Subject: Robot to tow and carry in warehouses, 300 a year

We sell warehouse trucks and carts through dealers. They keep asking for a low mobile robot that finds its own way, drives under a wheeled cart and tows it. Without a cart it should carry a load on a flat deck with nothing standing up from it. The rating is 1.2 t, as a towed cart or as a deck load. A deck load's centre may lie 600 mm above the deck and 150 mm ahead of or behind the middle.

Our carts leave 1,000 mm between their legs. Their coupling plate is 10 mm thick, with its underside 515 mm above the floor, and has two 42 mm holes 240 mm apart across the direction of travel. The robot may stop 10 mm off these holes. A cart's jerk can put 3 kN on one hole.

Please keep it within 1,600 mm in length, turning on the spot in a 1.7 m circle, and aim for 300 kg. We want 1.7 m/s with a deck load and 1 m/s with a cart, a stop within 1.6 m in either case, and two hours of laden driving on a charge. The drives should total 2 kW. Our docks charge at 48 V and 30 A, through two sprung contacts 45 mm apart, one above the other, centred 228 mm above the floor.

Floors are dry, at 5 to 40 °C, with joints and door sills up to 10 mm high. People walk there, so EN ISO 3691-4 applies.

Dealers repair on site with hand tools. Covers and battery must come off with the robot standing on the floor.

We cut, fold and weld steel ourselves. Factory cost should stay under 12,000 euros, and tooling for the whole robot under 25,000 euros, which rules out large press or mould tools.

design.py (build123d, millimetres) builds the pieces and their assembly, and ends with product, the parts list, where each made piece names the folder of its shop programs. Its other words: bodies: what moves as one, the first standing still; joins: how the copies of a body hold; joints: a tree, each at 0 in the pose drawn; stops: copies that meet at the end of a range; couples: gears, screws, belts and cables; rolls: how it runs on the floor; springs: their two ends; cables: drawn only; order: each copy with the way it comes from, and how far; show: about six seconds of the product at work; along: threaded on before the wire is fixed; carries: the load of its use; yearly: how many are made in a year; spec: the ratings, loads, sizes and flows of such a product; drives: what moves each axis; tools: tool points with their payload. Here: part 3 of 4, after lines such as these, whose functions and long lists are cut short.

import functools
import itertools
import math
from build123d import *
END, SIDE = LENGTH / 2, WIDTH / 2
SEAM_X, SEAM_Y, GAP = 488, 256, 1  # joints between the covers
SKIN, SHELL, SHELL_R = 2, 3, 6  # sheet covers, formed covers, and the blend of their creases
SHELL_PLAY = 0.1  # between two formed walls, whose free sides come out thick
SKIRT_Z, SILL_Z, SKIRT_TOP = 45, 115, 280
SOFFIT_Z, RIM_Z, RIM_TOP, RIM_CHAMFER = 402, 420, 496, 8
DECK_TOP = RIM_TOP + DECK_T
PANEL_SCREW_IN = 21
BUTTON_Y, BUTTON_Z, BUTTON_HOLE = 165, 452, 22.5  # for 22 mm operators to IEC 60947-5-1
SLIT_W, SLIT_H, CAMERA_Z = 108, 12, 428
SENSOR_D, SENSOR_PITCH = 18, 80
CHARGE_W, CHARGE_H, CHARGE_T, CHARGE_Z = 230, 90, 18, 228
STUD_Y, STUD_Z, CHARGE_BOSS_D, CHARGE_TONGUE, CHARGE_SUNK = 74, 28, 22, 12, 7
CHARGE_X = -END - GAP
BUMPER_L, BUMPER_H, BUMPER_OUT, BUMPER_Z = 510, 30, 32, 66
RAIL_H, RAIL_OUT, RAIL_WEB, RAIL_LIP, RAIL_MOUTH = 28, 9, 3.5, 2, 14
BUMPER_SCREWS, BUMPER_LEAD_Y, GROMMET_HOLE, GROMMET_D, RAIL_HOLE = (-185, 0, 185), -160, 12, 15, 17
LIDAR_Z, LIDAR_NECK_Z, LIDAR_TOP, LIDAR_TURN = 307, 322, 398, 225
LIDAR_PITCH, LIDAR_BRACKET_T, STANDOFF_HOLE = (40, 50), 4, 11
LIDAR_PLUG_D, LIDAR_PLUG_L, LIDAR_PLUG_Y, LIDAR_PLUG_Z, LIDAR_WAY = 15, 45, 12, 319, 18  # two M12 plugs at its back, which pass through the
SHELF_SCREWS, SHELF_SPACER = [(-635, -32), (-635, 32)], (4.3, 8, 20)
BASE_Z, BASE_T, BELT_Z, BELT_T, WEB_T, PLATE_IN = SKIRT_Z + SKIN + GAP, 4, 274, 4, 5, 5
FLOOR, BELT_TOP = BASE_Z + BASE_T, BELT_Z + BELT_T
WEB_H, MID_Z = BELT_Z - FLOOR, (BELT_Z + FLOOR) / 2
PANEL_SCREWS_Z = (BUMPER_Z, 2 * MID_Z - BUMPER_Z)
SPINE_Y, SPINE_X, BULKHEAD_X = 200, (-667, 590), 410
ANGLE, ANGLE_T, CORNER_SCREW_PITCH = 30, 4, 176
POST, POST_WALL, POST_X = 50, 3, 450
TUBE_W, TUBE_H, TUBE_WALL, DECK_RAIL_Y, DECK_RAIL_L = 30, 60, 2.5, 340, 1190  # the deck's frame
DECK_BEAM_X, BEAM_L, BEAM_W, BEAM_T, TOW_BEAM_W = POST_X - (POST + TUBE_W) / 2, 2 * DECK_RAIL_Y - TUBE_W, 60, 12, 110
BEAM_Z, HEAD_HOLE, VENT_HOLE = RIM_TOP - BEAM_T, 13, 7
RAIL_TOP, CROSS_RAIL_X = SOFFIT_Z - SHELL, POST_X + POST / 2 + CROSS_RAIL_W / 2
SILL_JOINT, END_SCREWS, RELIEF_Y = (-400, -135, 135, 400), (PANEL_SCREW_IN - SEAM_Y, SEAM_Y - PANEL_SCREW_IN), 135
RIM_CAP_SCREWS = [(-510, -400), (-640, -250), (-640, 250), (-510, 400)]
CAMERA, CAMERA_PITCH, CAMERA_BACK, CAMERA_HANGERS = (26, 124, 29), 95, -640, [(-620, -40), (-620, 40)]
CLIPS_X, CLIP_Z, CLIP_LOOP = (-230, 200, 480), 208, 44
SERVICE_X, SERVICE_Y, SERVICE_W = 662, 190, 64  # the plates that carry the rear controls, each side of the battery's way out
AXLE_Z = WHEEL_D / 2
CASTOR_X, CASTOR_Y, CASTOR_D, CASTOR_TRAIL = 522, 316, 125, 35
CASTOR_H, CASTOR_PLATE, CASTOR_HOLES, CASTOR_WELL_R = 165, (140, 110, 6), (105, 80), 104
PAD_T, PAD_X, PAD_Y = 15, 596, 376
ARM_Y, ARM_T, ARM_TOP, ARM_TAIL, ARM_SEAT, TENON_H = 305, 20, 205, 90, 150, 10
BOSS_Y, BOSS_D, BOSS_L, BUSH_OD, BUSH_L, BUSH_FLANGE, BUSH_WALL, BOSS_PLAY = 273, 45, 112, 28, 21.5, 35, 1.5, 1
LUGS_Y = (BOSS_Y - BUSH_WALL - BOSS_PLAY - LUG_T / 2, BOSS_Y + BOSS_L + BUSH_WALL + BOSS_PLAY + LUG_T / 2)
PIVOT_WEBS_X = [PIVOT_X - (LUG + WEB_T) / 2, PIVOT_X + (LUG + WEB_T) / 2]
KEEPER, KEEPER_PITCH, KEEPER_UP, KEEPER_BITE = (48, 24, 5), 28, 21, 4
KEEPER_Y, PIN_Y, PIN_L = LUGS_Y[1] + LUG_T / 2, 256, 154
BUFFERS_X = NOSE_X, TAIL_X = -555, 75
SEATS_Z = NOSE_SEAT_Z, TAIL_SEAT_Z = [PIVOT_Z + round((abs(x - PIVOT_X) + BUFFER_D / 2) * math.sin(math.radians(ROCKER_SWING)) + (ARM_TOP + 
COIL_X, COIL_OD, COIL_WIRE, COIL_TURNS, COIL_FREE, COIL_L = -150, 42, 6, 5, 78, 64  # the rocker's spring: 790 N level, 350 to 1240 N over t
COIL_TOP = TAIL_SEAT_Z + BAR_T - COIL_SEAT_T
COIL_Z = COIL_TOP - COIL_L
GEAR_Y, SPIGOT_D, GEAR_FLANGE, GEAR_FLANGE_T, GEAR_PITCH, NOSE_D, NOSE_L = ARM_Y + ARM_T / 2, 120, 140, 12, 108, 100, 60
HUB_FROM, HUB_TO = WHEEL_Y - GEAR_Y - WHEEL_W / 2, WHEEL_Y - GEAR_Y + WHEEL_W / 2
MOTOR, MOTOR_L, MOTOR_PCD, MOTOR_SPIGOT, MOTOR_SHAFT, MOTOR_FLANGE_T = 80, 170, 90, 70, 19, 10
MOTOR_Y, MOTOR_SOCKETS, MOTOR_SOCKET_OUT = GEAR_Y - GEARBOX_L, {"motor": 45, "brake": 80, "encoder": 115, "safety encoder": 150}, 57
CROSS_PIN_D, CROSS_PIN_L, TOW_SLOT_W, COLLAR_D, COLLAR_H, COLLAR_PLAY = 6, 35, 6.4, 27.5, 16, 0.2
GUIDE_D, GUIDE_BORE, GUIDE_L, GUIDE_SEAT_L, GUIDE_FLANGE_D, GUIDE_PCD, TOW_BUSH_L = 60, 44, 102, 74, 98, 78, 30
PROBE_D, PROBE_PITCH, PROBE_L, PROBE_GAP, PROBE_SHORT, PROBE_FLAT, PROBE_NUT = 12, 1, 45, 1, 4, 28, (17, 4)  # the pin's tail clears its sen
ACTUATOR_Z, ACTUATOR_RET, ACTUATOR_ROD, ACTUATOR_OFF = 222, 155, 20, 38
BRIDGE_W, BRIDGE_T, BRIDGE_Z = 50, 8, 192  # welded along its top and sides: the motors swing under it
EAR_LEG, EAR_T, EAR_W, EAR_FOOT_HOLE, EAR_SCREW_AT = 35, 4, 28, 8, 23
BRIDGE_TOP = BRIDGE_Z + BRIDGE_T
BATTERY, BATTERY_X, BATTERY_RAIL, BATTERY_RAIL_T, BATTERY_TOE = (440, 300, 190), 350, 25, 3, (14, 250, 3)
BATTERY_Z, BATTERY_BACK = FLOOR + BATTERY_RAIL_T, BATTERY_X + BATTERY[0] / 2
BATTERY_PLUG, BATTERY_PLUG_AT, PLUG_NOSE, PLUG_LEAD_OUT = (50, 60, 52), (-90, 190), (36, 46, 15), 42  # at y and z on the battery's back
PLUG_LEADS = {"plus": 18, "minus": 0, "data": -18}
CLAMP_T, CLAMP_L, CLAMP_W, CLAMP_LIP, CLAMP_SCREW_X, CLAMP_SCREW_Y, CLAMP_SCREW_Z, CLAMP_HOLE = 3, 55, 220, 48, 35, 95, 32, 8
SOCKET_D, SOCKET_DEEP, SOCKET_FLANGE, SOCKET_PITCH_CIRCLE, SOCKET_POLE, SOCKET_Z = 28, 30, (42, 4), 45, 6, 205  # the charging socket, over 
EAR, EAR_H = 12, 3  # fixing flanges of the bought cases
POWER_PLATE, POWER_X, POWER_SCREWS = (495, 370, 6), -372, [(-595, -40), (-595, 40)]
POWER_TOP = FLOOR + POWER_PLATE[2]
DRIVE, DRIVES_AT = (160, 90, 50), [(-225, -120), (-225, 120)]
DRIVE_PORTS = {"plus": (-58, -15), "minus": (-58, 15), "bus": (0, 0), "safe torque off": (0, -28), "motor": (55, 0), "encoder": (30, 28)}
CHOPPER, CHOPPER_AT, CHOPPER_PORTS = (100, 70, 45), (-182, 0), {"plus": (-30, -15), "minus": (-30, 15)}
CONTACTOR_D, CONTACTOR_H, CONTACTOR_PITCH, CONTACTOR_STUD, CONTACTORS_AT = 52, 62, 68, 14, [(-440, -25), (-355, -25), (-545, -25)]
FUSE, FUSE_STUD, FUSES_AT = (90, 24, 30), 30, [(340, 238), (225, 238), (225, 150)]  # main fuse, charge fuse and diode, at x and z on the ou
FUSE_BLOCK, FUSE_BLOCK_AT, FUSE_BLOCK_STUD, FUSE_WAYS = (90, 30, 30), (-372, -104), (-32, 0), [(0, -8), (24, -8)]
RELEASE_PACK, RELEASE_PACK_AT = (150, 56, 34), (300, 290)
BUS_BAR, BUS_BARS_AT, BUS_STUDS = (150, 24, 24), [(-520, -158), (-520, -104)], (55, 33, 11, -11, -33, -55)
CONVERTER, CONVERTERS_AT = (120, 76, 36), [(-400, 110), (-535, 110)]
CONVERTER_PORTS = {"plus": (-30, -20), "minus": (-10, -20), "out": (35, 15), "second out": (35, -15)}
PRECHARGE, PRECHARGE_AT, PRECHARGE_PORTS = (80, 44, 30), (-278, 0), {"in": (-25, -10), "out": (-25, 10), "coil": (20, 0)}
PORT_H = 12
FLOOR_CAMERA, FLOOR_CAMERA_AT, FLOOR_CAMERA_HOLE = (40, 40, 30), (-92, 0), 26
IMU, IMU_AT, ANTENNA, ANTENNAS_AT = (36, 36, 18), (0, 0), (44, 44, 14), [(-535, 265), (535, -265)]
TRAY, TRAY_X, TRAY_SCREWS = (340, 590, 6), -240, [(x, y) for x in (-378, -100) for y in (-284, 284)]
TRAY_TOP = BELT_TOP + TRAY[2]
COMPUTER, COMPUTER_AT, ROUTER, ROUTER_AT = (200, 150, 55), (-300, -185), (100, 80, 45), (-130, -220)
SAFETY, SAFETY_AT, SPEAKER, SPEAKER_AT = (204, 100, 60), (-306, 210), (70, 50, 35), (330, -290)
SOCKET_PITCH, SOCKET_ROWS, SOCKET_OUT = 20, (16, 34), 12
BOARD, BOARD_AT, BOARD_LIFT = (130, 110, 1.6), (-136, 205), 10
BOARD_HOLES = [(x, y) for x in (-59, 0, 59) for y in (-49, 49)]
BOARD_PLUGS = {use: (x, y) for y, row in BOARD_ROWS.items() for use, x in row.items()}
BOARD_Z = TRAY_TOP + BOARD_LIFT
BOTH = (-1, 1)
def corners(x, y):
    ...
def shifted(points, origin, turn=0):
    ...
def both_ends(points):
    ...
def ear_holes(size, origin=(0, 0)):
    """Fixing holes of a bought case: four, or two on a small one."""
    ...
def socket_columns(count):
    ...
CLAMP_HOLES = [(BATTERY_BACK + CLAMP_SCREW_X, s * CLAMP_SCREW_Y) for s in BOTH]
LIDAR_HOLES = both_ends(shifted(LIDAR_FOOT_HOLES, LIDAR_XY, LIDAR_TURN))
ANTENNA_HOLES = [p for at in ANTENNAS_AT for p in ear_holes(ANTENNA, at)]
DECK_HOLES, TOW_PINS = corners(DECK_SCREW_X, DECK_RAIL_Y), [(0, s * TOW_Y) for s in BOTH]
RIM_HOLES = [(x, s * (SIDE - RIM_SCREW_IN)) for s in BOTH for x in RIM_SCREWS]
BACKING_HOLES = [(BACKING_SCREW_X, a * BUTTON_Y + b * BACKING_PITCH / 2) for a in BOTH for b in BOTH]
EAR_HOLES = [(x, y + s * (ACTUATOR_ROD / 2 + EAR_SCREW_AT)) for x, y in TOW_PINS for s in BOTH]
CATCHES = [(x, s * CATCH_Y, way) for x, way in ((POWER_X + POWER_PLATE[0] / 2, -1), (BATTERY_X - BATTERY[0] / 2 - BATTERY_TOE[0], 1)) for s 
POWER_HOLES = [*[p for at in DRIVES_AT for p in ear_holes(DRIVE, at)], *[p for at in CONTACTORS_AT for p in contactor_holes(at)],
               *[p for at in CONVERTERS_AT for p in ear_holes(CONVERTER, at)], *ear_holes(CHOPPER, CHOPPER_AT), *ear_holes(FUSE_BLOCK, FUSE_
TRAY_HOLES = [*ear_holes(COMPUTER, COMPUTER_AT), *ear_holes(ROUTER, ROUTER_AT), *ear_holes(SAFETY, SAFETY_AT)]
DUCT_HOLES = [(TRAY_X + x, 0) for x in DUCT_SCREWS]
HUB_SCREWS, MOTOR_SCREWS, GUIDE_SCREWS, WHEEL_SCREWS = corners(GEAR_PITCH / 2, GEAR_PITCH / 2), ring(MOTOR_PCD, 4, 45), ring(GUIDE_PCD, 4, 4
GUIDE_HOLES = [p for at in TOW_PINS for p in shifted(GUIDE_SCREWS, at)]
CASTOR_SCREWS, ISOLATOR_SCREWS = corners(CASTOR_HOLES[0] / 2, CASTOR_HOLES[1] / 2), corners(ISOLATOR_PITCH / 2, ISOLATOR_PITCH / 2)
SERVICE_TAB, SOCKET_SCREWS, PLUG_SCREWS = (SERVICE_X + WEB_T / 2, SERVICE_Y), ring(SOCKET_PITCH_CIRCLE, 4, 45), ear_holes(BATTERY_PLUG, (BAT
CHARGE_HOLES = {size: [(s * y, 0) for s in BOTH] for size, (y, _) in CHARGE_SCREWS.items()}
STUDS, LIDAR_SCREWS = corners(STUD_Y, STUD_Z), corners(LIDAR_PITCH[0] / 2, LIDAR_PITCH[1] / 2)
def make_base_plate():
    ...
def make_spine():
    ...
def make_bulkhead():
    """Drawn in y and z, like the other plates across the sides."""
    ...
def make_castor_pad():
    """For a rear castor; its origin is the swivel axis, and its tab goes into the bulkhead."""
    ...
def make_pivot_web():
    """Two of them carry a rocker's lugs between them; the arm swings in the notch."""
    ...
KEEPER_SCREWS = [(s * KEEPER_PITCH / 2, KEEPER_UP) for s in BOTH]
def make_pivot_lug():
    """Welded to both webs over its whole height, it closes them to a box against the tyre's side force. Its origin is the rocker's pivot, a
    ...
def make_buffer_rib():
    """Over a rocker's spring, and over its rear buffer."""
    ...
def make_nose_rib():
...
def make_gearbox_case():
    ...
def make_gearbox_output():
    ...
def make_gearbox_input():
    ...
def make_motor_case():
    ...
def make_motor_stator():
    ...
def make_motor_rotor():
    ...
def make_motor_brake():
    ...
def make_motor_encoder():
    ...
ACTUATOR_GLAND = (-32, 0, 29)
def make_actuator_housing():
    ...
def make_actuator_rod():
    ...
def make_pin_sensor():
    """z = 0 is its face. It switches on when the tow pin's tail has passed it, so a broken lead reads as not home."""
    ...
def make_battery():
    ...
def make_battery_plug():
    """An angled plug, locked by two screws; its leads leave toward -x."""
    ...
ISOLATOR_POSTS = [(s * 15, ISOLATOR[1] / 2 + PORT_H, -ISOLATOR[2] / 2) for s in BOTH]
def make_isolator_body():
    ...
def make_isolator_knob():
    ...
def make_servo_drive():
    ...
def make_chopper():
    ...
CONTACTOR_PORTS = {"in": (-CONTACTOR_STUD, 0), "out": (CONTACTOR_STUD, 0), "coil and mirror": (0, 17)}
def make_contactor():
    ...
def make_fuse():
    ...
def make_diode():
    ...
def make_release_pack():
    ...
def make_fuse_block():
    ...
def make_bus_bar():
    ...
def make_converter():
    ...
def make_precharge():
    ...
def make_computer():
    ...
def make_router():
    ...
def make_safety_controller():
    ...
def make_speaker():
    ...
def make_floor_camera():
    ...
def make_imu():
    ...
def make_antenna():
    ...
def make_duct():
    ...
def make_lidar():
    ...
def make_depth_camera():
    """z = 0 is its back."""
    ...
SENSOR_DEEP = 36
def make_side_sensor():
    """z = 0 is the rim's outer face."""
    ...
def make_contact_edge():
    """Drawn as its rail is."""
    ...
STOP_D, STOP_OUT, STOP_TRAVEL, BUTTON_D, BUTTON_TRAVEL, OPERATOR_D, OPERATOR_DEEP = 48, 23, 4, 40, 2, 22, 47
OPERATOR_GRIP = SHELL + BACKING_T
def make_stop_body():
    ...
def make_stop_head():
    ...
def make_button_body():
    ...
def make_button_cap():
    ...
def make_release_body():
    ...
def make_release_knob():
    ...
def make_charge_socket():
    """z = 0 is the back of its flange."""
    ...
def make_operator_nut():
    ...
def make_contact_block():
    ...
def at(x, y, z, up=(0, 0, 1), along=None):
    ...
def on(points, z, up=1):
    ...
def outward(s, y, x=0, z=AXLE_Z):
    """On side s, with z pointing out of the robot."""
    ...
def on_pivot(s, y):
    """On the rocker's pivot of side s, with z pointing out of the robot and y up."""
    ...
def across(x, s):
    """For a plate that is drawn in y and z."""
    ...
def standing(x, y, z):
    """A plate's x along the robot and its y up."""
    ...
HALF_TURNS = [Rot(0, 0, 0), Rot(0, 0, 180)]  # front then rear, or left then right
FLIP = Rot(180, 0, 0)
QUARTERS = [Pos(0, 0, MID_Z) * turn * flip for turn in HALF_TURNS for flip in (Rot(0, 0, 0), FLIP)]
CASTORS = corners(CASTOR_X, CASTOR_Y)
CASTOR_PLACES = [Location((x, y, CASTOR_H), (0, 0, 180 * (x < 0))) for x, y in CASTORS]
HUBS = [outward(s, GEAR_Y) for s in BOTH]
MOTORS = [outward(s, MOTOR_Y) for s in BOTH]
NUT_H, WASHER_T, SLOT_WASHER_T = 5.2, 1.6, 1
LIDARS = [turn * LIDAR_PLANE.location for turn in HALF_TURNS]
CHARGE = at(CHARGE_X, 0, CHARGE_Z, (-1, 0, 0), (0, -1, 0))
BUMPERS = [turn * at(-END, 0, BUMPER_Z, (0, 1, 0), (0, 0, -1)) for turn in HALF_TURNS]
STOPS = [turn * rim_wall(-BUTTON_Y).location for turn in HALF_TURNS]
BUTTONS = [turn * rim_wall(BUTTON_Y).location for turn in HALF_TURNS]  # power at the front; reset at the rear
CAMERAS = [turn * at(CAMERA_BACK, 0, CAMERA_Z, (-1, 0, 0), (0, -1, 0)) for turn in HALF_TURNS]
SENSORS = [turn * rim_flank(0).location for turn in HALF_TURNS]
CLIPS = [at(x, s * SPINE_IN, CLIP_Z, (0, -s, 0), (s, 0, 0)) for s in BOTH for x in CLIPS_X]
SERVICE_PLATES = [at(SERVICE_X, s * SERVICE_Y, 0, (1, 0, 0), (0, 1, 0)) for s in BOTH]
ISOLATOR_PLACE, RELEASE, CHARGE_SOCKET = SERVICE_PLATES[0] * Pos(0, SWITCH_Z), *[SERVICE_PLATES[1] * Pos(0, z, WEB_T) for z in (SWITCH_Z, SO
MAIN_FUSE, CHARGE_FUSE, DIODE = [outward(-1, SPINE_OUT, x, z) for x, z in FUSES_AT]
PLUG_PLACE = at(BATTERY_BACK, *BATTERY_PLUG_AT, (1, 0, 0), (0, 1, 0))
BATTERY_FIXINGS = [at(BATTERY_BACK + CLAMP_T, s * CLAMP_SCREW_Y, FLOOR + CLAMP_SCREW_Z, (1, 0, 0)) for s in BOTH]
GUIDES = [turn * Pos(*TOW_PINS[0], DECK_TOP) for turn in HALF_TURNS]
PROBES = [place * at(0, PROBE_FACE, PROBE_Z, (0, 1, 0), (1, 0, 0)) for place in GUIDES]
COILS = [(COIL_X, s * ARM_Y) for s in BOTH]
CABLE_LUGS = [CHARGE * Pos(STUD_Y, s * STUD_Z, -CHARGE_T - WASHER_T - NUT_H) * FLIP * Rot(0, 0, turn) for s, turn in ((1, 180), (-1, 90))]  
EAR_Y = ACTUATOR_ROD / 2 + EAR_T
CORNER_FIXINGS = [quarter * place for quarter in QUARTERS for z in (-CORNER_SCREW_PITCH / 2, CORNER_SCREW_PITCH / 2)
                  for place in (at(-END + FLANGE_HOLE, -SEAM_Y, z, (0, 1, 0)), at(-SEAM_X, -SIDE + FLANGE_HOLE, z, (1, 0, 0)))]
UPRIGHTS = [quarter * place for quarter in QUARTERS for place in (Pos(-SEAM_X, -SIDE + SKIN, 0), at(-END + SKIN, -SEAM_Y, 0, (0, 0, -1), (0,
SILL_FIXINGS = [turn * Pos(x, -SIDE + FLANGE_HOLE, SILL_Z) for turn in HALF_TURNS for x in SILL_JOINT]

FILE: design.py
BUMPER_FIXINGS, END_FIXINGS = [[turn * at(-END, y, BUMPER_Z, (-1, 0, 0)) for turn in HALF_TURNS for y in screws] for screws in (BUMPER_SCREWS, END_SCREWS)]


def spots(place, points, z):
    return [place * Pos(x, y, z) for x, y in points]


if __name__ == "__main__":
    base_plate, spine, bulkhead, castor_pad, pivot_lug, upright = make_base_plate(), make_spine(), make_bulkhead(), make_castor_pad(), make_pivot_lug(), make_upright()
    post, deck_beam, deck_rail, cross_rail, actuator_ear, battery_rail = make_post(), make_deck_beam(), make_deck_rail(), make_cross_rail(), make_actuator_ear(), make_battery_rail()
    pivot_web, buffer_rib, buffer_seat, catch, buffer = make_pivot_web(), make_buffer_rib(), make_buffer_seat(), make_catch(), make_buffer()
    nose_rib, spring_seat, rocker_spring, rod_collar, pin_sensor = make_nose_rib(), make_spring_seat(), make_rocker_spring(), make_rod_collar(), make_pin_sensor()
    button_bracket, fuse, grommet, cable_lug = make_button_bracket(), make_fuse(), make_grommet(), make_cable_lug()
    castor_plate, castor_fork, castor_wheel, harness_clip = make_castor_plate(), make_castor_fork(), make_castor_wheel(), make_harness_clip()
    rocker_arm, rocker_boss, rocker_pad, pivot_bush, pivot_pin, keeper = make_rocker_arm(), make_rocker_boss(), make_rocker_pad(), make_pivot_bush(), make_pivot_pin(), make_keeper()
    tow_guide, tow_bush, tow_pin, pin_spring, cross_pin = make_tow_guide(), make_tow_bush(), make_tow_pin(), make_pin_spring(), make_ring(3.6, CROSS_PIN_D, CROSS_PIN_L)
    actuator_housing, actuator_rod, wheel_hub, tyre = make_actuator_housing(), make_actuator_rod(), make_wheel_hub(), make_tyre()
    gearbox_case, gearbox_output, gearbox_input = make_gearbox_case(), make_gearbox_output(), make_gearbox_input()
    motor_case, motor_stator, motor_rotor, motor_brake, motor_encoder = make_motor_case(), make_motor_stator(), make_motor_rotor(), make_motor_brake(), make_motor_encoder()
    servo_drive, contactor, bus_bar, converter, antenna, charge_strip = make_servo_drive(), make_contactor(), make_bus_bar(), make_converter(), make_antenna(), make_charge_strip()
    lidar, lidar_bracket, depth_camera, camera_bracket, side_sensor = make_lidar(), make_lidar_bracket(), make_depth_camera(), make_camera_bracket(), make_side_sensor()
    corner_cover, side_panel, sill, bumper_rail, contact_edge = make_corner_cover(), make_side_panel(), make_sill(), make_bumper_rail(), make_contact_edge()
    shoulder_cap, soffit, rim_cap, rim_side = make_shoulder_cap(), make_soffit(), make_rim_cap(), make_rim_side()
    camera_bezel, camera_window, operator_nut, contact_block = make_camera_bezel(), make_camera_window(), make_operator_nut(), make_contact_block()
    stop_body, stop_head, button_body, button_cap = make_stop_body(), make_stop_head(), make_button_body(), make_button_cap()
    cap_screw, button_screw, sunk_screw, clinch_nut = map(functools.cache, (make_cap_screw, make_button_screw, make_sunk_screw, make_clinch_nut))
    nut_m6, insert_nut, washer_m6, shelf_spacer = make_nut(6, 10, NUT_H), make_insert_nut(), make_ring(6.4, 12, WASHER_T), make_ring(*SHELF_SPACER)
    washer_m5, sensor_nut = make_ring(5.3, 10, SLOT_WASHER_T), make_nut(PROBE_D, *PROBE_NUT)
    board_standoff, lidar_standoff = make_standoff(3, 0.5, 5.5, BOARD_LIFT, 6, 6), make_standoff(4, 0.7, 7, LIDAR_Z - LIDAR_BRACKET_T - BELT_TOP, 8, 8)

    assembly = Compound(children=[
        Location((0, 0, BASE_Z)) * base_plate,  # Base plate-1
        *[standing(0, s * SPINE_Y, MID_Z) * spine for s in BOTH],  # Spine
        *[across(BULKHEAD_X, s) * bulkhead for s in BOTH],  # Bulkhead
        *[at(x, y, CASTOR_H + PAD_T / 2, (0, 0, y), (1, 0, 0)) * castor_pad for x, y in CASTORS[2:]],  # Castor pad
        *[across(x, s) * pivot_web for s in BOTH for x in PIVOT_WEBS_X],  # Pivot web
        *[on_pivot(s, y) * pivot_lug for s in BOTH for y in LUGS_Y],  # Pivot lug
        *[across(x, s) * buffer_rib for s in BOTH for x in (COIL_X, TAIL_X)],  # Buffer rib
        *[across(NOSE_X, s) * nose_rib for s in BOTH],  # Nose rib
        *[Location((x, s * ARM_Y, z)) * buffer_seat for s in BOTH for x, z in zip(BUFFERS_X, SEATS_Z)],  # Buffer seat
        *[place * spring_seat for place in on(COILS, COIL_TOP, -1) + on(COILS, COIL_Z)],  # Spring seat
        SERVICE_PLATES[0] * make_isolator_plate(),  # Isolator plate-1
        SERVICE_PLATES[1] * make_socket_plate(),  # Socket plate-1
        *[at(x, y, FLOOR, (0, -way, 0), (way, 0, 0)) * catch for x, y, way in CATCHES],  # Catch
        *[place * upright for place in UPRIGHTS],  # Upright
        *[at(BATTERY_X, s * (BATTERY[1] / 2 + BATTERY_RAIL_T + 1), FLOOR, (-s, 0, 0), (0, -s, 0)) * battery_rail for s in BOTH],  # Battery rail
        Location((0, 0, BRIDGE_Z)) * make_actuator_bridge(),  # Actuator bridge-1
        at(CHARGE_X + CHARGE_T, 0, CHARGE_Z, (-1, 0, 0), (0, 0, 1)) * make_charge_bar(),  # Charge bar-1
        Location((0, 0, BELT_Z)) * make_belt_plate(),  # Belt plate-1
        *[Location((x, s * SPINE_Y, BELT_TOP)) * post for x in (-POST_X, 0, POST_X) for s in BOTH],  # Post
        *[turn * Location((-CROSS_RAIL_X, 0, RAIL_TOP)) * cross_rail for turn in HALF_TURNS],  # Cross rail
        *[Location((s * DECK_BEAM_X, 0, RIM_TOP), (0, 0, 90)) * deck_beam for s in BOTH],  # Deck beam
        *[Location((0, s * DECK_RAIL_Y, RIM_TOP)) * deck_rail for s in BOTH],  # Deck rail
        Location((0, 0, BEAM_Z)) * make_tow_beam(),  # Tow beam-1
        *[place * harness_clip for place in CLIPS],  # Harness clip
        *[place * Pos(0, 0, 2) * cap_screw(5, 8) for place in CLIPS],  # Clip screw

        *[place * castor_plate for place in CASTOR_PLACES],  # Castor plate
        *[place * castor_fork for place in CASTOR_PLACES],  # Castor fork
        *[place * outward(s, CASTOR_WHEEL_Y, CASTOR_TRAIL, CASTOR_AXLE_Z) * castor_wheel for place in CASTOR_PLACES for s in BOTH],  # Castor wheel
        *[spot * FLIP * cap_screw(10, 20) for place in CASTOR_PLACES for spot in spots(place, CASTOR_SCREWS, -CASTOR_PLATE[2])],  # Castor screw

        *[standing(0, s * ARM_Y, AXLE_Z) * rocker_arm for s in BOTH],  # Rocker arm
        *[on_pivot(s, BOSS_Y) * rocker_boss for s in BOTH],  # Rocker boss
        *[at(x, y, CASTOR_H + PAD_T / 2, (0, 0, y), (1, 0, 0)) * rocker_pad for x, y in CASTORS[:2]],  # Rocker pad
        *[Location((x, s * ARM_Y, ARM_TOP)) * buffer for s in BOTH for x in BUFFERS_X],  # Buffer
        *[place * rocker_spring for place in on(COILS, COIL_Z)],  # Rocker spring
        *[on_pivot(s, BOSS_Y) * end * pivot_bush for s in BOTH for end in (FLIP, Pos(0, 0, BOSS_L))],  # Pivot bush
        *[on_pivot(s, PIN_Y) * pivot_pin for s in BOTH],  # Pivot pin
        *[on_pivot(s, KEEPER_Y) * keeper for s in BOTH],  # Keeper
        *[spot * cap_screw(6, 14) for s in BOTH for spot in spots(on_pivot(s, KEEPER_Y), KEEPER_SCREWS, KEEPER[2])],  # Keeper screw
        *[spot * cap_screw(10, 30) for place in HUBS for spot in spots(place, HUB_SCREWS, GEAR_FLANGE_T)],  # Hub screw
        *[place * gearbox_case for place in HUBS],  # Gearbox case
        *[place * gearbox_output for place in HUBS],  # Gearbox output
        *[place * gearbox_input for place in HUBS],  # Gearbox input
        *[place * PINCH_PLANE.location * cap_screw(5, 16) for place in HUBS],  # Pinch screw
        *[place * motor_case for place in MOTORS],  # Motor case
        *[place * motor_stator for place in MOTORS],  # Motor stator
        *[place * motor_rotor for place in MOTORS],  # Motor rotor
        *[place * motor_brake for place in MOTORS],  # Motor brake
        *[place * motor_encoder for place in MOTORS],  # Motor encoder
        *[spot * FLIP * cap_screw(5, 20) for place in MOTORS for spot in spots(place, MOTOR_SCREWS, -MOTOR_FLANGE_T)],  # Motor screw
        *[place * wheel_hub for place in HUBS],  # Wheel hub
        *[place * tyre for place in HUBS],  # Tyre
        *[spot * cap_screw(8, 25) for place in HUBS for spot in spots(place, WHEEL_SCREWS, HUB_TO)],  # Wheel screw

        *[place * tow_guide for place in GUIDES],  # Tow guide
        *[place * Pos(0, 0, z) * tow_bush for place in on(TOW_PINS, DECK_TOP) for z in (1 - GUIDE_SEAT_L, -TOW_BUSH_L - 1)],  # Tow bush
        *[place * sunk_screw(6, 16) for place in on(GUIDE_HOLES, DECK_TOP)],  # Guide screw
        *[place * pin_sensor for place in PROBES],  # Pin sensor
        *[place * Pos(0, 0, PROBE_FLAT - PROBE_FACE) * sensor_nut for place in PROBES],  # Pin sensor nut
        *[place * actuator_housing for place in on(TOW_PINS, ACTUATOR_Z)],  # Actuator housing
        *[place * actuator_rod for place in on(TOW_PINS, ACTUATOR_Z)],  # Actuator rod
        *[at(x, y + s * ACTUATOR_ROD / 2, BRIDGE_TOP, (s, 0, 0), (0, s, 0)) * actuator_ear for x, y in TOW_PINS for s in BOTH],  # Actuator ear
        *[at(x, y - EAR_Y, ACTUATOR_Z, (0, -1, 0)) * cap_screw(6, 40) for x, y in TOW_PINS],  # Actuator bolt
        *[at(x, y + EAR_Y, ACTUATOR_Z, (0, 1, 0)) * insert_nut for x, y in TOW_PINS],  # Actuator nut
        *[place * washer_m6 for place in on(EAR_HOLES, BRIDGE_TOP + EAR_T)],  # Ear washer
        *[place * cap_screw(6, 14) for place in on(EAR_HOLES, BRIDGE_TOP + EAR_T + WASHER_T)],  # Ear screw
        *[place * rod_collar for place in on(TOW_PINS, CROSS_PIN_Z)],  # Rod collar
        *[place * pin_spring for place in on(TOW_PINS, SPRING_Z)],  # Pin spring
        *[place * tow_pin for place in on(TOW_PINS, TOW_Z)],  # Tow pin
        *[at(x - CROSS_PIN_L / 2, y, CROSS_PIN_Z, (1, 0, 0)) * cross_pin for x, y in TOW_PINS],  # Cross pin

        Location((0, 0, FLOOR)) * make_power_plate(),  # Power plate-1
        *[place * washer_m5 for place in on(POWER_SCREWS, POWER_TOP)],  # Power plate washer
        *[place * cap_screw(5, 12) for place in on(POWER_SCREWS, POWER_TOP + SLOT_WASHER_T)],  # Power plate screw
        *[place * servo_drive for place in on(DRIVES_AT, POWER_TOP)],  # Servo drive
        *[place * contactor for place in on(CONTACTORS_AT, POWER_TOP)],  # Contactor
        Location((*CHOPPER_AT, POWER_TOP)) * make_chopper(),  # Brake chopper-1
        Location((*FUSE_BLOCK_AT, POWER_TOP)) * make_fuse_block(),  # Fuse block-1
        *[place * bus_bar for place in on(BUS_BARS_AT, POWER_TOP)],  # Bus bar
        Location((*CONVERTERS_AT[0], POWER_TOP)) * converter,  # Control converter-1
        Location((*CONVERTERS_AT[1], POWER_TOP)) * converter,  # Computer converter-1
        Location((*PRECHARGE_AT, POWER_TOP)) * make_precharge(),  # Precharge module-1
        *[place * cap_screw(4, 8) for place in on(POWER_HOLES, POWER_TOP + EAR_H)],  # Power unit screw
        Location((*FLOOR_CAMERA_AT, FLOOR)) * make_floor_camera(),  # Floor camera-1
        Location((*IMU_AT, BRIDGE_TOP)) * make_imu(),  # Inertial unit-1
        *[turn * Location((*ANTENNAS_AT[0], BELT_TOP)) * antenna for turn in HALF_TURNS],  # Antenna
        *[place * cap_screw(4, 8) for place in on(ear_holes(FLOOR_CAMERA, FLOOR_CAMERA_AT), FLOOR + EAR_H) + on(ear_holes(IMU, IMU_AT), BRIDGE_TOP + EAR_H) + on(ANTENNA_HOLES, BELT_TOP + EAR_H)],  # Sensor screw
        Location((*SPEAKER_AT, FLOOR)) * make_speaker(),  # Speaker-1
        *[place * cap_screw(4, 8) for place in on(ear_holes(SPEAKER, SPEAKER_AT), FLOOR + EAR_H)],  # Speaker screw
        Location((*RELEASE_PACK_AT, FLOOR)) * make_release_pack(),  # Release battery-1
        *[place * cap_screw(4, 8) for place in on(ear_holes(RELEASE_PACK, RELEASE_PACK_AT), FLOOR + EAR_H)],  # Release battery screw
        MAIN_FUSE * fuse,  # Main fuse-1
        *[spot * cap_screw(4, 8) for spot in spots(MAIN_FUSE, ear_holes(FUSE), EAR_H)],  # Main fuse screw
        CHARGE_FUSE * fuse,  # Charge fuse-1
        DIODE * make_diode(),  # Charge diode-1
        *[spot * cap_screw(4, 8) for place in (CHARGE_FUSE, DIODE) for spot in spots(place, ear_holes(FUSE), EAR_H)],  # Charge unit screw
        Location((BATTERY_X, 0, BATTERY_Z)) * make_battery(),  # Battery-1
        Location((BATTERY_BACK, 0, FLOOR)) * make_battery_clamp(),  # Battery clamp-1
        *[place * washer_m6 for place in BATTERY_FIXINGS],  # Battery washer
        *[place * Pos(0, 0, WASHER_T) * cap_screw(6, 12) for place in BATTERY_FIXINGS],  # Battery screw
        *[place * washer_m5 for place in on(CLAMP_HOLES, FLOOR + CLAMP_T)],  # Clamp washer
        *[place * cap_screw(5, 10) for place in on(CLAMP_HOLES, FLOOR + CLAMP_T + SLOT_WASHER_T)],  # Clamp screw
        PLUG_PLACE * make_battery_plug(),  # Battery plug-1
        *[spot * cap_screw(4, 8) for spot in spots(PLUG_PLACE, ear_holes(BATTERY_PLUG), EAR_H)],  # Battery plug screw
        ISOLATOR_PLACE * make_isolator_body(),  # Isolator body-1
        ISOLATOR_PLACE * make_isolator_knob(),  # Isolator knob-1
        *[spot * cap_screw(4, 12) for spot in spots(ISOLATOR_PLACE, ISOLATOR_SCREWS, WEB_T)],  # Isolator screw
        RELEASE * make_release_body(),  # Release body-1
        RELEASE * make_release_knob(),  # Release knob-1
        RELEASE * Pos(0, 0, OPERATOR_GRIP - WEB_T) * operator_nut,  # Release nut-1
        RELEASE * contact_block,  # Release contacts-1
        CHARGE_SOCKET * make_charge_socket(),  # Charge socket-1
        *[spot * cap_screw(4, 10) for spot in spots(CHARGE_SOCKET, SOCKET_SCREWS, SOCKET_FLANGE[1])],  # Socket screw
        Location((0, 0, BELT_TOP)) * make_control_tray(),  # Control tray-1
        *[place * cap_screw(4, 10) for place in on(TRAY_SCREWS, TRAY_TOP)],  # Tray screw
        Location((*COMPUTER_AT, TRAY_TOP)) * make_computer(),  # Computer-1
        Location((*ROUTER_AT, TRAY_TOP)) * make_router(),  # Router-1
        Location((*SAFETY_AT, TRAY_TOP)) * make_safety_controller(),  # Safety controller-1
        Location((TRAY_X, 0, TRAY_TOP)) * make_duct(),  # Cable duct-1
        *[place * cap_screw(4, 8) for place in on(TRAY_HOLES + DUCT_HOLES, TRAY_TOP + EAR_H)],  # Tray unit screw
        *[place * board_standoff for place in on(shifted(BOARD_HOLES, BOARD_AT), TRAY_TOP)],  # Board standoff
        Location((*BOARD_AT, BOARD_Z)) * make_control_board(),  # Control board-1
        *[place * cap_screw(3, 6) for place in on(shifted(BOARD_HOLES, BOARD_AT), BOARD_Z + BOARD[2])],  # Board screw
        CHARGE * make_charge_insulator(),  # Charge insulator-1
        *[CHARGE * turn * charge_strip for turn in HALF_TURNS],  # Charge strip
        *[spot * sunk_screw(6, 35) for spot in spots(CHARGE, STUDS, 0)],  # Strip screw
        *[spot * FLIP * washer_m6 for spot in spots(CHARGE, STUDS, -CHARGE_T)],  # Strip washer
        *[spot * FLIP * nut_m6 for spot in spots(CHARGE, STUDS, -CHARGE_T - WASHER_T)],  # Strip nut
        *[place * cable_lug for place in CABLE_LUGS],  # Cable lug
        *[place * Pos(0, 0, LUG_PALM) * insert_nut for place in CABLE_LUGS],  # Lug nut
        *[spot * cap_screw(5, 16) for spot in spots(CHARGE, CHARGE_HOLES[5], -CHARGE_SUNK)],  # Insulator screw
        *[spot * cap_screw(3, 16) for spot in spots(CHARGE, CHARGE_HOLES[3], -CHARGE_SUNK)],  # Insulator end screw

        *[place * lidar_standoff for place in on(LIDAR_HOLES, BELT_TOP)],  # Lidar standoff
        *[place * Pos(0, 0, LIDAR_Z - LIDAR_BRACKET_T) * lidar_bracket for place in LIDARS],  # Lidar bracket
        *[place * Pos(0, 0, LIDAR_Z) * lidar for place in LIDARS],  # Lidar
        *[spot * FLIP * sunk_screw(5, 12) for place in LIDARS for spot in spots(place, LIDAR_SCREWS, LIDAR_Z - LIDAR_BRACKET_T)],  # Lidar screw
        *[place * cap_screw(4, 10) for place in on(LIDAR_HOLES, LIDAR_Z)],  # Lidar bracket screw

        *[place * corner_cover for place in QUARTERS],  # Corner cover
        *[place * Pos(0, 0, -SKIN) * FLIP * clinch_nut(5) for place in CORNER_FIXINGS],  # Corner nut
        *[place * Pos(0, 0, ANGLE_T) * button_screw(5, 10) for place in CORNER_FIXINGS],  # Corner screw
        HALF_TURNS[0] * make_front_panel(),  # Front panel-1
        HALF_TURNS[1] * make_rear_panel(),  # Rear panel-1
        *[turn * at(-END, BUMPER_LEAD_Y, BUMPER_Z, (-1, 0, 0)) * grommet for turn in HALF_TURNS],  # Grommet
        *[place * bumper_rail for place in BUMPERS],  # Bumper rail
        *[place * contact_edge for place in BUMPERS],  # Contact edge
        *[place * Pos(0, 0, -SKIN) * FLIP * clinch_nut(4) for place in BUMPER_FIXINGS],  # Bumper nut
        *[place * Pos(0, 0, RAIL_WEB) * sunk_screw(4, 10) for place in BUMPER_FIXINGS],  # Bumper screw
        *[turn * side_panel for turn in HALF_TURNS],  # Side panel
        *[turn * sill for turn in HALF_TURNS],  # Sill
        *[place * Pos(0, 0, SKIN) * clinch_nut(5) for place in SILL_FIXINGS],  # Sill nut
        *[place * Pos(0, 0, -SKIN) * FLIP * button_screw(5, 8) for place in SILL_FIXINGS],  # Sill screw
        *[place * Pos(0, 0, RAIL_WEB) * sunk_screw(4, 10) for place in END_FIXINGS],  # Skirt screw
        *[at(x, s * SIDE, z, (0, s, 0)) * button_screw(4, 8) for s in BOTH for x in (PANEL_SCREW_IN - SEAM_X, SEAM_X - PANEL_SCREW_IN) for z in PANEL_SCREWS_Z],  # Side panel screw
        *[place * shelf_spacer for place in on(both_ends(SHELF_SCREWS), SKIRT_TOP)],  # Shelf spacer
        *[turn * shoulder_cap for turn in HALF_TURNS],  # Shoulder cap
        *[place * button_screw(4, 30) for place in on(both_ends(SHELF_SCREWS), SKIRT_TOP + SHELF_SPACER[2])],  # Shelf screw
        *[turn * Pos(0, 0, SHELL_PLAY) * soffit for turn in HALF_TURNS],  # Soffit
        *[place * button_screw(5, 12) for place in on(both_ends(CAP_HOLES), SOFFIT_Z + SHELL + SHELL_PLAY)],  # Soffit screw

        Location((0, 0, RIM_TOP)) * make_deck_plate(),  # Deck plate-1
        *[place * cap_screw(6, 8) for place in on(DECK_HOLES, RIM_TOP - TUBE_WALL, -1)],  # Deck screw
        Location((0, 0, DECK_TOP)) * make_deck_mat(),  # Deck mat-1
        *[turn * rim_side for turn in HALF_TURNS],  # Rim side
        *[place * button_screw(5, 8) for place in on(RIM_HOLES, RIM_TOP - SKIN, -1)],  # Rim side screw
        *[place * side_sensor for place in SENSORS],  # Side sensor
        *[spot * button_screw(4, 8) for place in SENSORS for spot in spots(place, [(s * SENSOR_PITCH / 2, 0) for s in BOTH], 0)],  # Side sensor screw
        *[turn * rim_cap for turn in HALF_TURNS],  # Rim cap
        *[place * button_screw(5, 8) for place in on(both_ends(RIM_CAP_SCREWS), RIM_TOP - SHELL, -1)],  # Rim cap screw
        *[turn * camera_bezel for turn in HALF_TURNS],  # Camera bezel
        *[turn * at(BEZEL_BACK, 0, CAMERA_Z, (1, 0, 0), (0, 1, 0)) * camera_window for turn in HALF_TURNS],  # Camera window
        *[turn * camera_bracket for turn in HALF_TURNS],  # Camera bracket
        *[place * depth_camera for place in CAMERAS],  # Depth camera
        *[spot * FLIP * cap_screw(4, 8) for place in CAMERAS for spot in spots(place, [(s * CAMERA_PITCH / 2, 0) for s in BOTH], -SKIN)],  # Camera screw
        *[place * button_screw(5, 8) for place in on(both_ends(CAMERA_HANGERS), RIM_TOP - SKIN, -1)],  # Camera bracket screw
        *[turn * Pos(0, s * BUTTON_Y) * button_bracket for turn in HALF_TURNS for s in BOTH],  # Button bracket
        *[place * button_screw(5, 12) for place in on(both_ends(BACKING_HOLES), RIM_TOP - OPERATOR_GRIP, -1)],  # Button bracket screw
        *[place * stop_body for place in STOPS],  # Stop body
        *[place * stop_head for place in STOPS],  # Stop head
        *[place * operator_nut for place in STOPS],  # Stop nut
        *[place * contact_block for place in STOPS],  # Stop contacts
        *[place * button_body for place in BUTTONS],  # Button body
        *[place * button_cap for place in BUTTONS],  # Button cap
        *[place * operator_nut for place in BUTTONS],  # Button nut
        *[place * contact_block for place in BUTTONS],  # Button contacts
    ])


# ---------------------------------------------------------------- harness
RED, BLACK, ORANGE, GREY, YELLOW, BLUE = "red rubber", "black rubber", "orange rubber", "grey rubber", "yellow rubber", "blue rubber"
DUCT_FRONT, DUCT_REAR, DROP_FRONT = -440, -50, -520  # where cables leave the duct: up to the rim, behind the tray, down to the power bay
BAY_LEVEL, OVER_LEVEL, RIM_LEVEL, BELT_LEVEL, TRUNK_Y, REAR_BAY_X = 255, 360, 420, 289, 172, 604
PAD_LEVEL, STUD_TURN_Y, WINDOW_AT = 232, 290, (300, 150)  # over the rear castor's pad and through the bulkhead; off the fuses' studs; through a spine's window, at x and z
SOCKET_TURN, SERVICE_LOOP = 18, 70  # room to turn behind a plug; the loop that lets a rim cap slide off with its leads on
LANES = iter([(6 * (k % 11) - 30, TRAY_TOP + 16 + 8 * (k // 11)) for k in range(44)])


def to_x(x):
    return x, None, None


def to_y(y):
    return None, y, None


def to_z(z):
    return None, None, z


def cable(d, finish, start, *moves, last="chassis"):
    """A cable along straight moves, with round bends; None keeps a coordinate."""
    points = list(itertools.accumulate(moves, lambda here, move: tuple(h if m is None else m for h, m in zip(here, move)), initial=tuple(start)))
    points = [Vector(p) for p, before in zip(points, [None, *points]) if before is None or math.dist(p, before) > 0.1]
    ways = [(b - a).normalized() for a, b in zip(points, points[1:])]
    through = [(points[0], ways[0])]
    for point, a, b in zip(points[1:], ways, ways[1:]):
        reach = 3.4 * d * math.tan(math.radians(a.get_angle(b)) / 2)
        if reach > 1:
            through += [(point - a * reach, a), (point + b * reach, b)]
    through.append((points[-1], ways[-1]))
    return {"d": d, "finish": finish, "through": [[last if k == len(through) - 1 else "chassis", [round(v, 2) for v in p], [round(v, 4) for v in w]] for k, (p, w) in enumerate(through)]}


def down_to(port):
    return (port[0], port[1], None), port


def arch(d, finish, start, end, level):
    return cable(d, finish, start, to_z(level), *down_to(end))


def point(place, x, y, z):
    return tuple((place * Pos(x, y, z)).position)


def power_port(origin, spot, height):
    return origin[0] + spot[0], origin[1] + spot[1], POWER_TOP + height + PORT_H


def sockets(size, origin, columns):
    """The sockets of a unit on the tray, each as the start of a cable: out of the plug, and up to pass over the unit."""
    way = math.copysign(1, origin[1])
    y = origin[1] + way * (size[1] / 2 + SOCKET_OUT)
    return [[(origin[0] + x, y, TRAY_TOP + z), (origin[0] + x, y + way * (SOCKET_TURN + more), TRAY_TOP + z), (origin[0] + x, y + way * (SOCKET_TURN + more), OVER_LEVEL + more)]
            for x in socket_columns(columns) for z, more in zip(SOCKET_ROWS, (8, 0))]


def ducted(d, finish, socket, leave, *moves, **body):
    """From a socket down into the next free lane of the duct, along it to x = leave, and on."""
    y, z = next(LANES)
    return cable(d, finish, *socket, to_y(y), to_z(z), to_x(leave), *moves, **body)


def patch(finish, socket, other, d=4):
    """Between two sockets of the tray."""
    return cable(d, finish, *socket, *other[::-1])


def to_bay(d, finish, socket, port, step):
    return ducted(d, finish, socket, DROP_FRONT - 6 * step, to_z(BAY_LEVEL - 6 * (step % 3)), *down_to(port))


def to_rim(finish, socket, port):
    """To a button or camera of the front or rear rim, under the deck's frame and round a loop."""
    end, y = math.copysign(1, port[0]), port[1] + math.copysign(SERVICE_LOOP, port[1])
    return ducted(4, finish, socket, DUCT_FRONT if end < 0 else DUCT_REAR, to_z(RIM_LEVEL), to_x(end * 540), to_y(y), to_x(end * 580), (None, port[1], port[2]), port)


def to_lidar(finish, socket, lidar, plug):
    """It comes down from a loop that lets the lidar be drawn out with its plugs."""
    end, behind = [point(LIDARS[lidar] * LIDAR_SOCKETS[plug].location, 0, 0, LIDAR_PLUG_L + more) for more in (0, 2 * SOCKET_TURN)]
    return ducted(4, finish, socket, (DUCT_FRONT, DUCT_REAR)[lidar], to_z(OVER_LEVEL + 16), to_x(behind[0]), *down_to(behind), end)


def motor_end(k, name, x):
    """The last moves of a cable to a socket of motor k: down at x, and into the plug."""
    socket = point(MOTORS[k], -MOTOR_SOCKET_OUT, 0, -MOTOR_SOCKETS[name])
    return *down_to((x, *socket[1:])), socket


COMPUTER_IO, ROUTER_IO = sockets(COMPUTER, COMPUTER_AT, 4), sockets(ROUTER, ROUTER_AT, 3)
SAFETY_IO = dict(zip(("supply", "contactor 1", "contactor 2", "precharge", "left drive", "right drive", "left encoder", "right encoder", "brakes",
                      "front edge", "rear edge", "front lidar", "rear lidar", "front stop", "rear stop", "reset", "board"), sockets(SAFETY, SAFETY_AT, 9)))
BOARD_IO = {name: [(*at, BOARD_Z + BOARD[2]), (*at, OVER_LEVEL)] for name, at in zip(BOARD_PLUGS, shifted(BOARD_PLUGS.values(), BOARD_AT))}
PLUS, MINUS = [[power_port(origin, (x, 0), BUS_BAR[2]) for x in BUS_STUDS] for origin in BUS_BARS_AT]
K1, K2, K3 = [{name: power_port(origin, spot, CONTACTOR_H) for name, spot in CONTACTOR_PORTS.items()} for origin in CONTACTORS_AT]
SERVOS = [{name: power_port(origin, spot, DRIVE[2]) for name, spot in DRIVE_PORTS.items()} for origin in DRIVES_AT]
DC24, DC12 = [{name: power_port(origin, spot, CONVERTER[2]) for name, spot in CONVERTER_PORTS.items()} for origin in CONVERTERS_AT]
SOFT_START = {name: power_port(PRECHARGE_AT, spot, PRECHARGE[2]) for name, spot in PRECHARGE_PORTS.items()}
DUMP = {name: power_port(CHOPPER_AT, spot, CHOPPER[2]) for name, spot in CHOPPER_PORTS.items()}
(FUSE_OUT, FUSE_IN), (CHARGE_IN, CHARGE_OUT), (CATHODE, ANODE) = [[point(place, s * FUSE_STUD, 0, FUSE[2] + PORT_H) for s in BOTH] for place in (MAIN_FUSE, CHARGE_FUSE, DIODE)]
BLOCK_IN, *BLOCK_OUT = [power_port(FUSE_BLOCK_AT, spot, FUSE_BLOCK[2]) for spot in (FUSE_BLOCK_STUD, *FUSE_WAYS)]
STRIP_LEADS = [point(place, LUG_END, 0, LUG_TUBE / 2) for place in CABLE_LUGS]
CELLS = {name: point(PLUG_PLACE, -BATTERY_PLUG[0] / 2, up, PLUG_LEAD_OUT) for name, up in PLUG_LEADS.items()}
SWITCH_IN, SWITCH_OUT = [point(ISOLATOR_PLACE, *spot) for spot in ISOLATOR_POSTS]
SOCKET_MINUS, SOCKET_PLUS = [point(CHARGE_SOCKET, 0, s * SOCKET_POLE, -SOCKET_DEEP) for s in BOTH]
RELEASE_IO = [point(RELEASE, x, y, -OPERATOR_DEEP) for x, y in corners(5, 14)]
EDGE_LEADS = [point(place, 0, RAIL_WEB + 0.1, BUMPER_LEAD_Y) for place in BUMPERS]
ANTENNA_LEADS = [point(turn * Pos(*ANTENNAS_AT[0], BELT_TOP), ANTENNA[0] / 2 + PORT_H, 0, 9) for turn in HALF_TURNS]
SIDES = ("left", "right")

# Rails: 48 V from the battery (50 Ah) through its 120 A plug, the 80 A main fuse in the left side bay and the isolator to the bus bars, in 16 mm2.
#          The plug swings aside on its three leads; no other cable crosses the battery's way out.
#        48 V, 2 x 26 A (52 A each for 3 s) through contactors 1 and 2 in series to the two servo drives, in 10 mm2. The precharge module bridges only contactor 2.
#          The brake chopper lies on the drives' side of the contactors, and takes the 2.9 kJ of a laden stop when the battery is cut off or full.
#        48 V, 30 A from the charging strips through contactor 3, or from the 50 A socket at the rear, through the diode and the 40 A charge fuse to the battery's side of the isolator, in 10 mm2.
#          The diode keeps the battery off strips and socket. The socket charges a flat battery with all controls dead. With the isolator off, no charger reaches the bus bars.
#        48 V through the fuse block (7.5 A and 5 A) to both converters, in 1.5 mm2.
#        24 V, 10 A from the control converter to the control board (2 A fuse) and to the safety controller, which feeds the lidars, the coils, the drives' logic, the brakes and the tow pins.
#          The tow pins' 2 x 2.9 A reach the control board in its cable from the safety controller, 8 x 0.5 mm2.
#        12 V, 10 A from the computer converter to the computer, which feeds router, cameras, inertial unit and speaker.
#        24 V, 1.5 A from the release battery to the brakes, only while the release switch is turned; the 24 V rail keeps it charged.
# Each servo drive feeds its motor by one cable, reads the encoder by another, and hangs on the control board's CAN bus with the battery.
# Stop buttons, contact edges and lidars reach the safety controller in two channels, and each motor's safety encoder gives it that wheel's speed and direction.
#   From these it switches the lidars' fields, and allows 1.96 m/s with both tow pins down, 1.2 m/s with a pin up, and 0.15 m/s in the small field for docking.
#   A lidar's trip or overspeed gives a watched ramp; then both safe-torque-off channels of each drive drop, and two relay contacts in series take the 24 V off the brakes.
#   A stop button or contact edge does that at once, opens contactors 1 and 2, and takes the supply off the tow pins' bridges; their screws hold them where they stand.
#   The rear button resets it, if the mirror contacts of both contactors show them open.
# The release switch lies in the brakes' line. Turned, it feeds them from the release battery, so that a dead robot can be pushed, and a third contact keeps the drives off.
# The control board drives both tow actuators (2.9 A bridges) and contactor 3, and reads its mirror contact, the actuators' end signals, the pins' own sensors and both side sensors.
#   The signals for "pin down" and "pin home" run on to the safety controller in plain copper. A cart counts as coupled only with both pins home: until then the robot keeps
#   to its docking speed, and a pin that leaves home under way stops it. A sensor that says home while its pin is down is a fault.
# One contact of the power button wakes the battery; the board reads the other, and shuts the battery off over CAN once the computer is down.
cables = [
    cable(8, RED, CELLS["plus"], to_y(-STUD_TURN_Y), (BULKHEAD_X + 60, None, FUSE_IN[2]), to_x(FUSE_IN[0]), FUSE_IN),
    cable(8, RED, FUSE_OUT, to_y(-STUD_TURN_Y - 30), to_x(SWITCH_IN[0]), *down_to(SWITCH_IN)),
    cable(8, RED, SWITCH_OUT, to_z(BAY_LEVEL), to_x(PLUS[0][0]), PLUS[0]),
    cable(8, BLACK, CELLS["minus"], to_y(-TRUNK_Y - 10), (CLIPS_X[2] + 30, None, PAD_LEVEL), to_x(MINUS[0][0]), *down_to(MINUS[0])),
    arch(7, RED, PLUS[3], BLOCK_IN, 135),
    arch(8, RED, PLUS[1], K1["in"], 185),
    arch(8, RED, K1["out"], K2["in"], 170),
    *[arch(7, RED, K2["out"], servo["plus"], 175 + 10 * k) for k, servo in enumerate(SERVOS)],
    *[arch(7, BLACK, MINUS[1 + k], servo["minus"], 200 + 10 * k) for k, servo in enumerate(SERVOS)],
    arch(6, RED, K2["out"], DUMP["plus"], 165),
    arch(6, BLACK, MINUS[1], DUMP["minus"], 220),
    arch(3, RED, K1["out"], SOFT_START["in"], 145),
    arch(3, RED, SOFT_START["out"], K2["out"], 155),
    cable(6, RED, STRIP_LEADS[0], to_y(K3["in"][1]), *down_to(K3["in"])),
    cable(6, RED, K3["out"], to_z(PAD_LEVEL), to_y(8 - TRUNK_Y), to_x(WINDOW_AT[0]), to_z(WINDOW_AT[1]), to_y(-STUD_TURN_Y), to_x(ANODE[0]), ANODE),
    cable(6, RED, CATHODE, to_y(-STUD_TURN_Y), to_z(CHARGE_IN[2]), CHARGE_IN),
    cable(6, RED, CHARGE_OUT, to_y(20 - STUD_TURN_Y), to_x(FUSE_OUT[0]), FUSE_OUT),
    cable(6, BLACK, STRIP_LEADS[1], to_z(150), *down_to(MINUS[5])),
    *[cable(6, finish, pole, to_x(REAR_BAY_X + 16), (CLIPS_X[2] + 30, y, PAD_LEVEL), to_x(port[0]), *down_to(port))
      for finish, pole, y, port in ((RED, SOCKET_PLUS, TRUNK_Y - 10, K3["out"]), (BLACK, SOCKET_MINUS, TRUNK_Y - 2, MINUS[5]))],
    *[arch(3, RED, BLOCK_OUT[k], unit["plus"], 150 + 6 * k) for k, unit in enumerate((DC24, DC12))],
    *[arch(3, BLACK, MINUS[3 + k], unit["minus"], 162 + 6 * k) for k, unit in enumerate((DC24, DC12))],
    *[cable(d, finish, servo[name], to_z(level), *motor_end(k, name, -100), last=f"{SIDES[k]} rocker")
      for k, servo in enumerate(SERVOS) for d, finish, name, level in ((9, ORANGE, "motor", 195), (5, GREY, "encoder", 210))],
    *[cable(4, YELLOW, RELEASE_IO[k], to_x(REAR_BAY_X - 6 * k), to_z(BAY_LEVEL - 15 + 6 * k), to_x(-85), *motor_end(k, "brake", -85), last=f"{side} rocker") for k, side in enumerate(SIDES)],
    cable(4, GREY, RELEASE_IO[2], to_x(REAR_BAY_X), (None, TRUNK_Y + 6, PAD_LEVEL), to_x(WINDOW_AT[0]), to_z(WINDOW_AT[1]), *down_to((*RELEASE_PACK_AT, FLOOR + RELEASE_PACK[2] + PORT_H))),
    ducted(4, YELLOW, SAFETY_IO["brakes"], DUCT_REAR, to_z(BAY_LEVEL), to_y(TRUNK_Y + 18), to_x(REAR_BAY_X - 6), (None, *RELEASE_IO[3][1:]), RELEASE_IO[3]),
    *[ducted(4, YELLOW, SAFETY_IO[f"{side} encoder"], DUCT_REAR, to_z(BAY_LEVEL - 40), *motor_end(k, "safety encoder", -85), last=f"{side} rocker") for k, side in enumerate(SIDES)],
    to_bay(5, GREY, COMPUTER_IO[0], DC12["out"], 0),
    to_bay(5, GREY, BOARD_IO["supply"], DC24["out"], 1),
    to_bay(5, GREY, SAFETY_IO["supply"], DC24["second out"], 2),
    *[to_bay(4, BLUE, BOARD_IO[f"{side} drive"], servo["bus"], 3 + k) for k, (side, servo) in enumerate(zip(SIDES, SERVOS))],
    *[to_bay(4, YELLOW, SAFETY_IO[f"{side} drive"], servo["safe torque off"], 5 + k) for k, (side, servo) in enumerate(zip(SIDES, SERVOS))],
    to_bay(4, YELLOW, SAFETY_IO["contactor 1"], K1["coil and mirror"], 7),
    to_bay(4, YELLOW, SAFETY_IO["contactor 2"], K2["coil and mirror"], 8),
    to_bay(4, YELLOW, SAFETY_IO["precharge"], SOFT_START["coil"], 9),
    to_bay(4, GREY, BOARD_IO["charge contactor"], K3["coil and mirror"], 11),
    ducted(3, YELLOW, SAFETY_IO["front edge"], -595, to_z(BAY_LEVEL - 15), (-650, EDGE_LEADS[0][1], None), to_z(BUMPER_Z), EDGE_LEADS[0]),
    ducted(3, YELLOW, SAFETY_IO["rear edge"], DUCT_REAR, to_z(BAY_LEVEL), to_y(TRUNK_Y), to_x(REAR_BAY_X + 40), to_y(SERVICE_Y + SERVICE_W / 2 + 12), to_z(BUMPER_Z),
           to_x(SERVICE_X + 14), to_y(EDGE_LEADS[1][1]), EDGE_LEADS[1]),
    ducted(4, BLUE, BOARD_IO["battery"], DUCT_REAR + 6, to_z(BAY_LEVEL - 8), to_y(-TRUNK_Y - 18), to_x(CLIPS_X[2] + 30), (CELLS["data"][0], None, CELLS["data"][2]), CELLS["data"]),
    *[to_lidar(finish, socket, k, plug) for k, end in enumerate(("front", "rear")) for plug, (finish, socket) in enumerate(((YELLOW, SAFETY_IO[f"{end} lidar"]), (BLUE, ROUTER_IO[2 * k])))],
    ducted(3, BLACK, ROUTER_IO[1], -488, (None, *ANTENNA_LEADS[0][1:]), ANTENNA_LEADS[0]),
    ducted(3, BLACK, ROUTER_IO[3], DUCT_REAR, (None, -298, BELT_LEVEL), to_x(440), (None, *ANTENNA_LEADS[1][1:]), ANTENNA_LEADS[1]),
    *[to_rim(YELLOW, SAFETY_IO[f"{end} stop"], point(place, 0, 0, -OPERATOR_DEEP)) for end, place in zip(("front", "rear"), STOPS)],
    to_rim(GREY, BOARD_IO["power button"], point(BUTTONS[0], 0, 0, -OPERATOR_DEEP)),
    to_rim(YELLOW, SAFETY_IO["reset"], point(BUTTONS[1], 0, 0, -OPERATOR_DEEP)),
    *[to_rim(BLACK, COMPUTER_IO[1 + k], point(place, 0, 0, -PORT_H)) for k, place in enumerate(CAMERAS)],
    *[ducted(4, GREY, BOARD_IO[f"{side} sensor"], DUCT_REAR, to_z(RIM_LEVEL), to_y(s * (DECK_RAIL_Y + TUBE_W + 5)), (0, None, BUTTON_Z), point(place, 0, 0, -SENSOR_DEEP)) for s, side, place in zip(BOTH, SIDES, SENSORS)],
    ducted(4, BLACK, COMPUTER_IO[3], DUCT_REAR, to_z(BAY_LEVEL - 20), *down_to((*FLOOR_CAMERA_AT, FLOOR + FLOOR_CAMERA[2] + PORT_H))),
    ducted(3, BLACK, COMPUTER_IO[4], DUCT_REAR - 6, (None, IMU_AT[1], BRIDGE_TOP + 11), (IMU_AT[0] - IMU[0] / 2 - PORT_H, IMU_AT[1], BRIDGE_TOP + 11)),
    *[ducted(4, GREY, BOARD_IO[f"{side} actuator"], DUCT_REAR, to_z(ACTUATOR_Z + ACTUATOR_GLAND[2]), to_y(y), to_x(x + ACTUATOR_GLAND[0])) for side, (x, y) in zip(SIDES, TOW_PINS)],
    *[ducted(3, GREY, BOARD_IO["pin sensors"], DUCT_REAR - 6, to_z(DECK_TOP + PROBE_Z), point(place, 0, 0, PROBE_L + SOCKET_TURN), point(place, 0, 0, PROBE_L)) for place in PROBES],
    ducted(3, BLACK, COMPUTER_IO[5], DUCT_REAR - 6, (None, SPEAKER_AT[1], BELT_LEVEL), *down_to((*SPEAKER_AT, FLOOR + SPEAKER[2] + PORT_H))),
    patch(BLUE, COMPUTER_IO[6], ROUTER_IO[4]),
    patch(BLACK, COMPUTER_IO[7], BOARD_IO["computer"]),
    patch(YELLOW, SAFETY_IO["board"], BOARD_IO["safety controller"], 7),
]


# ---------------------------------------------------------------- product
def copies(name, *numbers):
    return [f"{name}-{k}" for k in numbers]


def run(name, count, batch=0):
    """The batch-th lot of count copies."""
    return copies(name, *range(batch * count + 1, (batch + 1) * count + 1))


def made(name, material, finish, **more):
    return {name: {"folder": name.lower().replace(" ", "_"), "material": material, "finish": finish, **more}}


def bought(name, sold_as, material, finish, grams, **more):
    return {name: {"bought": sold_as, "material": material, "finish": finish, "grams": grams, **more}}


def thread(d, pitch, start, end, male=False):
    return {"male": male, "d": d, "pitch": pitch, "from": list(start), "to": list(end)}


def tapped(d, pitch, points, z0, z1):
    return [thread(d, pitch, (x, y, z0), (x, y, z1)) for x, y in points]


def put(names, way=(0, 0, 1), travel=300):
    return {"put": [names] if isinstance(names, str) else names, "from": list(way), "travel": travel}


def route(names, *moves):
    return {"put": [names] if isinstance(names, str) else names, "path": [list(move) for move in moves]}


def first(*names):
    return {"put": list(names)}


def group(name, *steps):
    return {"group": name, "steps": list(steps)}


def joined(names, others, how):
    names, others = ([x] if isinstance(x, str) else x for x in (names, others))
    return [[a, b, how] for a, b in zip(names, others * len(names) if len(others) == 1 else others)]


def hinge(name, parent, child, centre, axis, **more):
    return {"name": name, "type": "hinge", "on": parent, "moves": child, "at": list(centre), "axis": list(axis), **more}


def slide(name, centre, axis, stroke):
    return {"name": name, "type": "slide", "on": "chassis", "moves": name, "at": list(centre), "axis": list(axis), "range": [0, stroke]}


STEEL, STRONG_STEEL, SHEET, PLATE = "mild steel S235", "structural steel S355", "aluminium 5052-H32", "aluminium 6061-T6"
FRAME, WHITE, SILVER = "dark grey paint", "#f2f2f4 paint", "#8c8c8c paint"
MOTOR_UNIT = "servo motor 48 V 1000 W, 3000 rpm, 80 flange, with 6 N m spring-applied brake, encoder and safety encoder"
GEAR_UNIT = "planetary wheel gearbox, frame 110, two stages, 20:1, 200 N m, flange output on taper roller bearings for 800 kg"
WHEEL_UNIT = "drive wheel 250 x 80, polyurethane cast on iron, flange mounted, 1000 kg"
CASTOR_UNIT = "heavy twin-wheel swivel castor, top plate 140 x 110, two wheels 125 x 25 polyurethane, 550 kg"
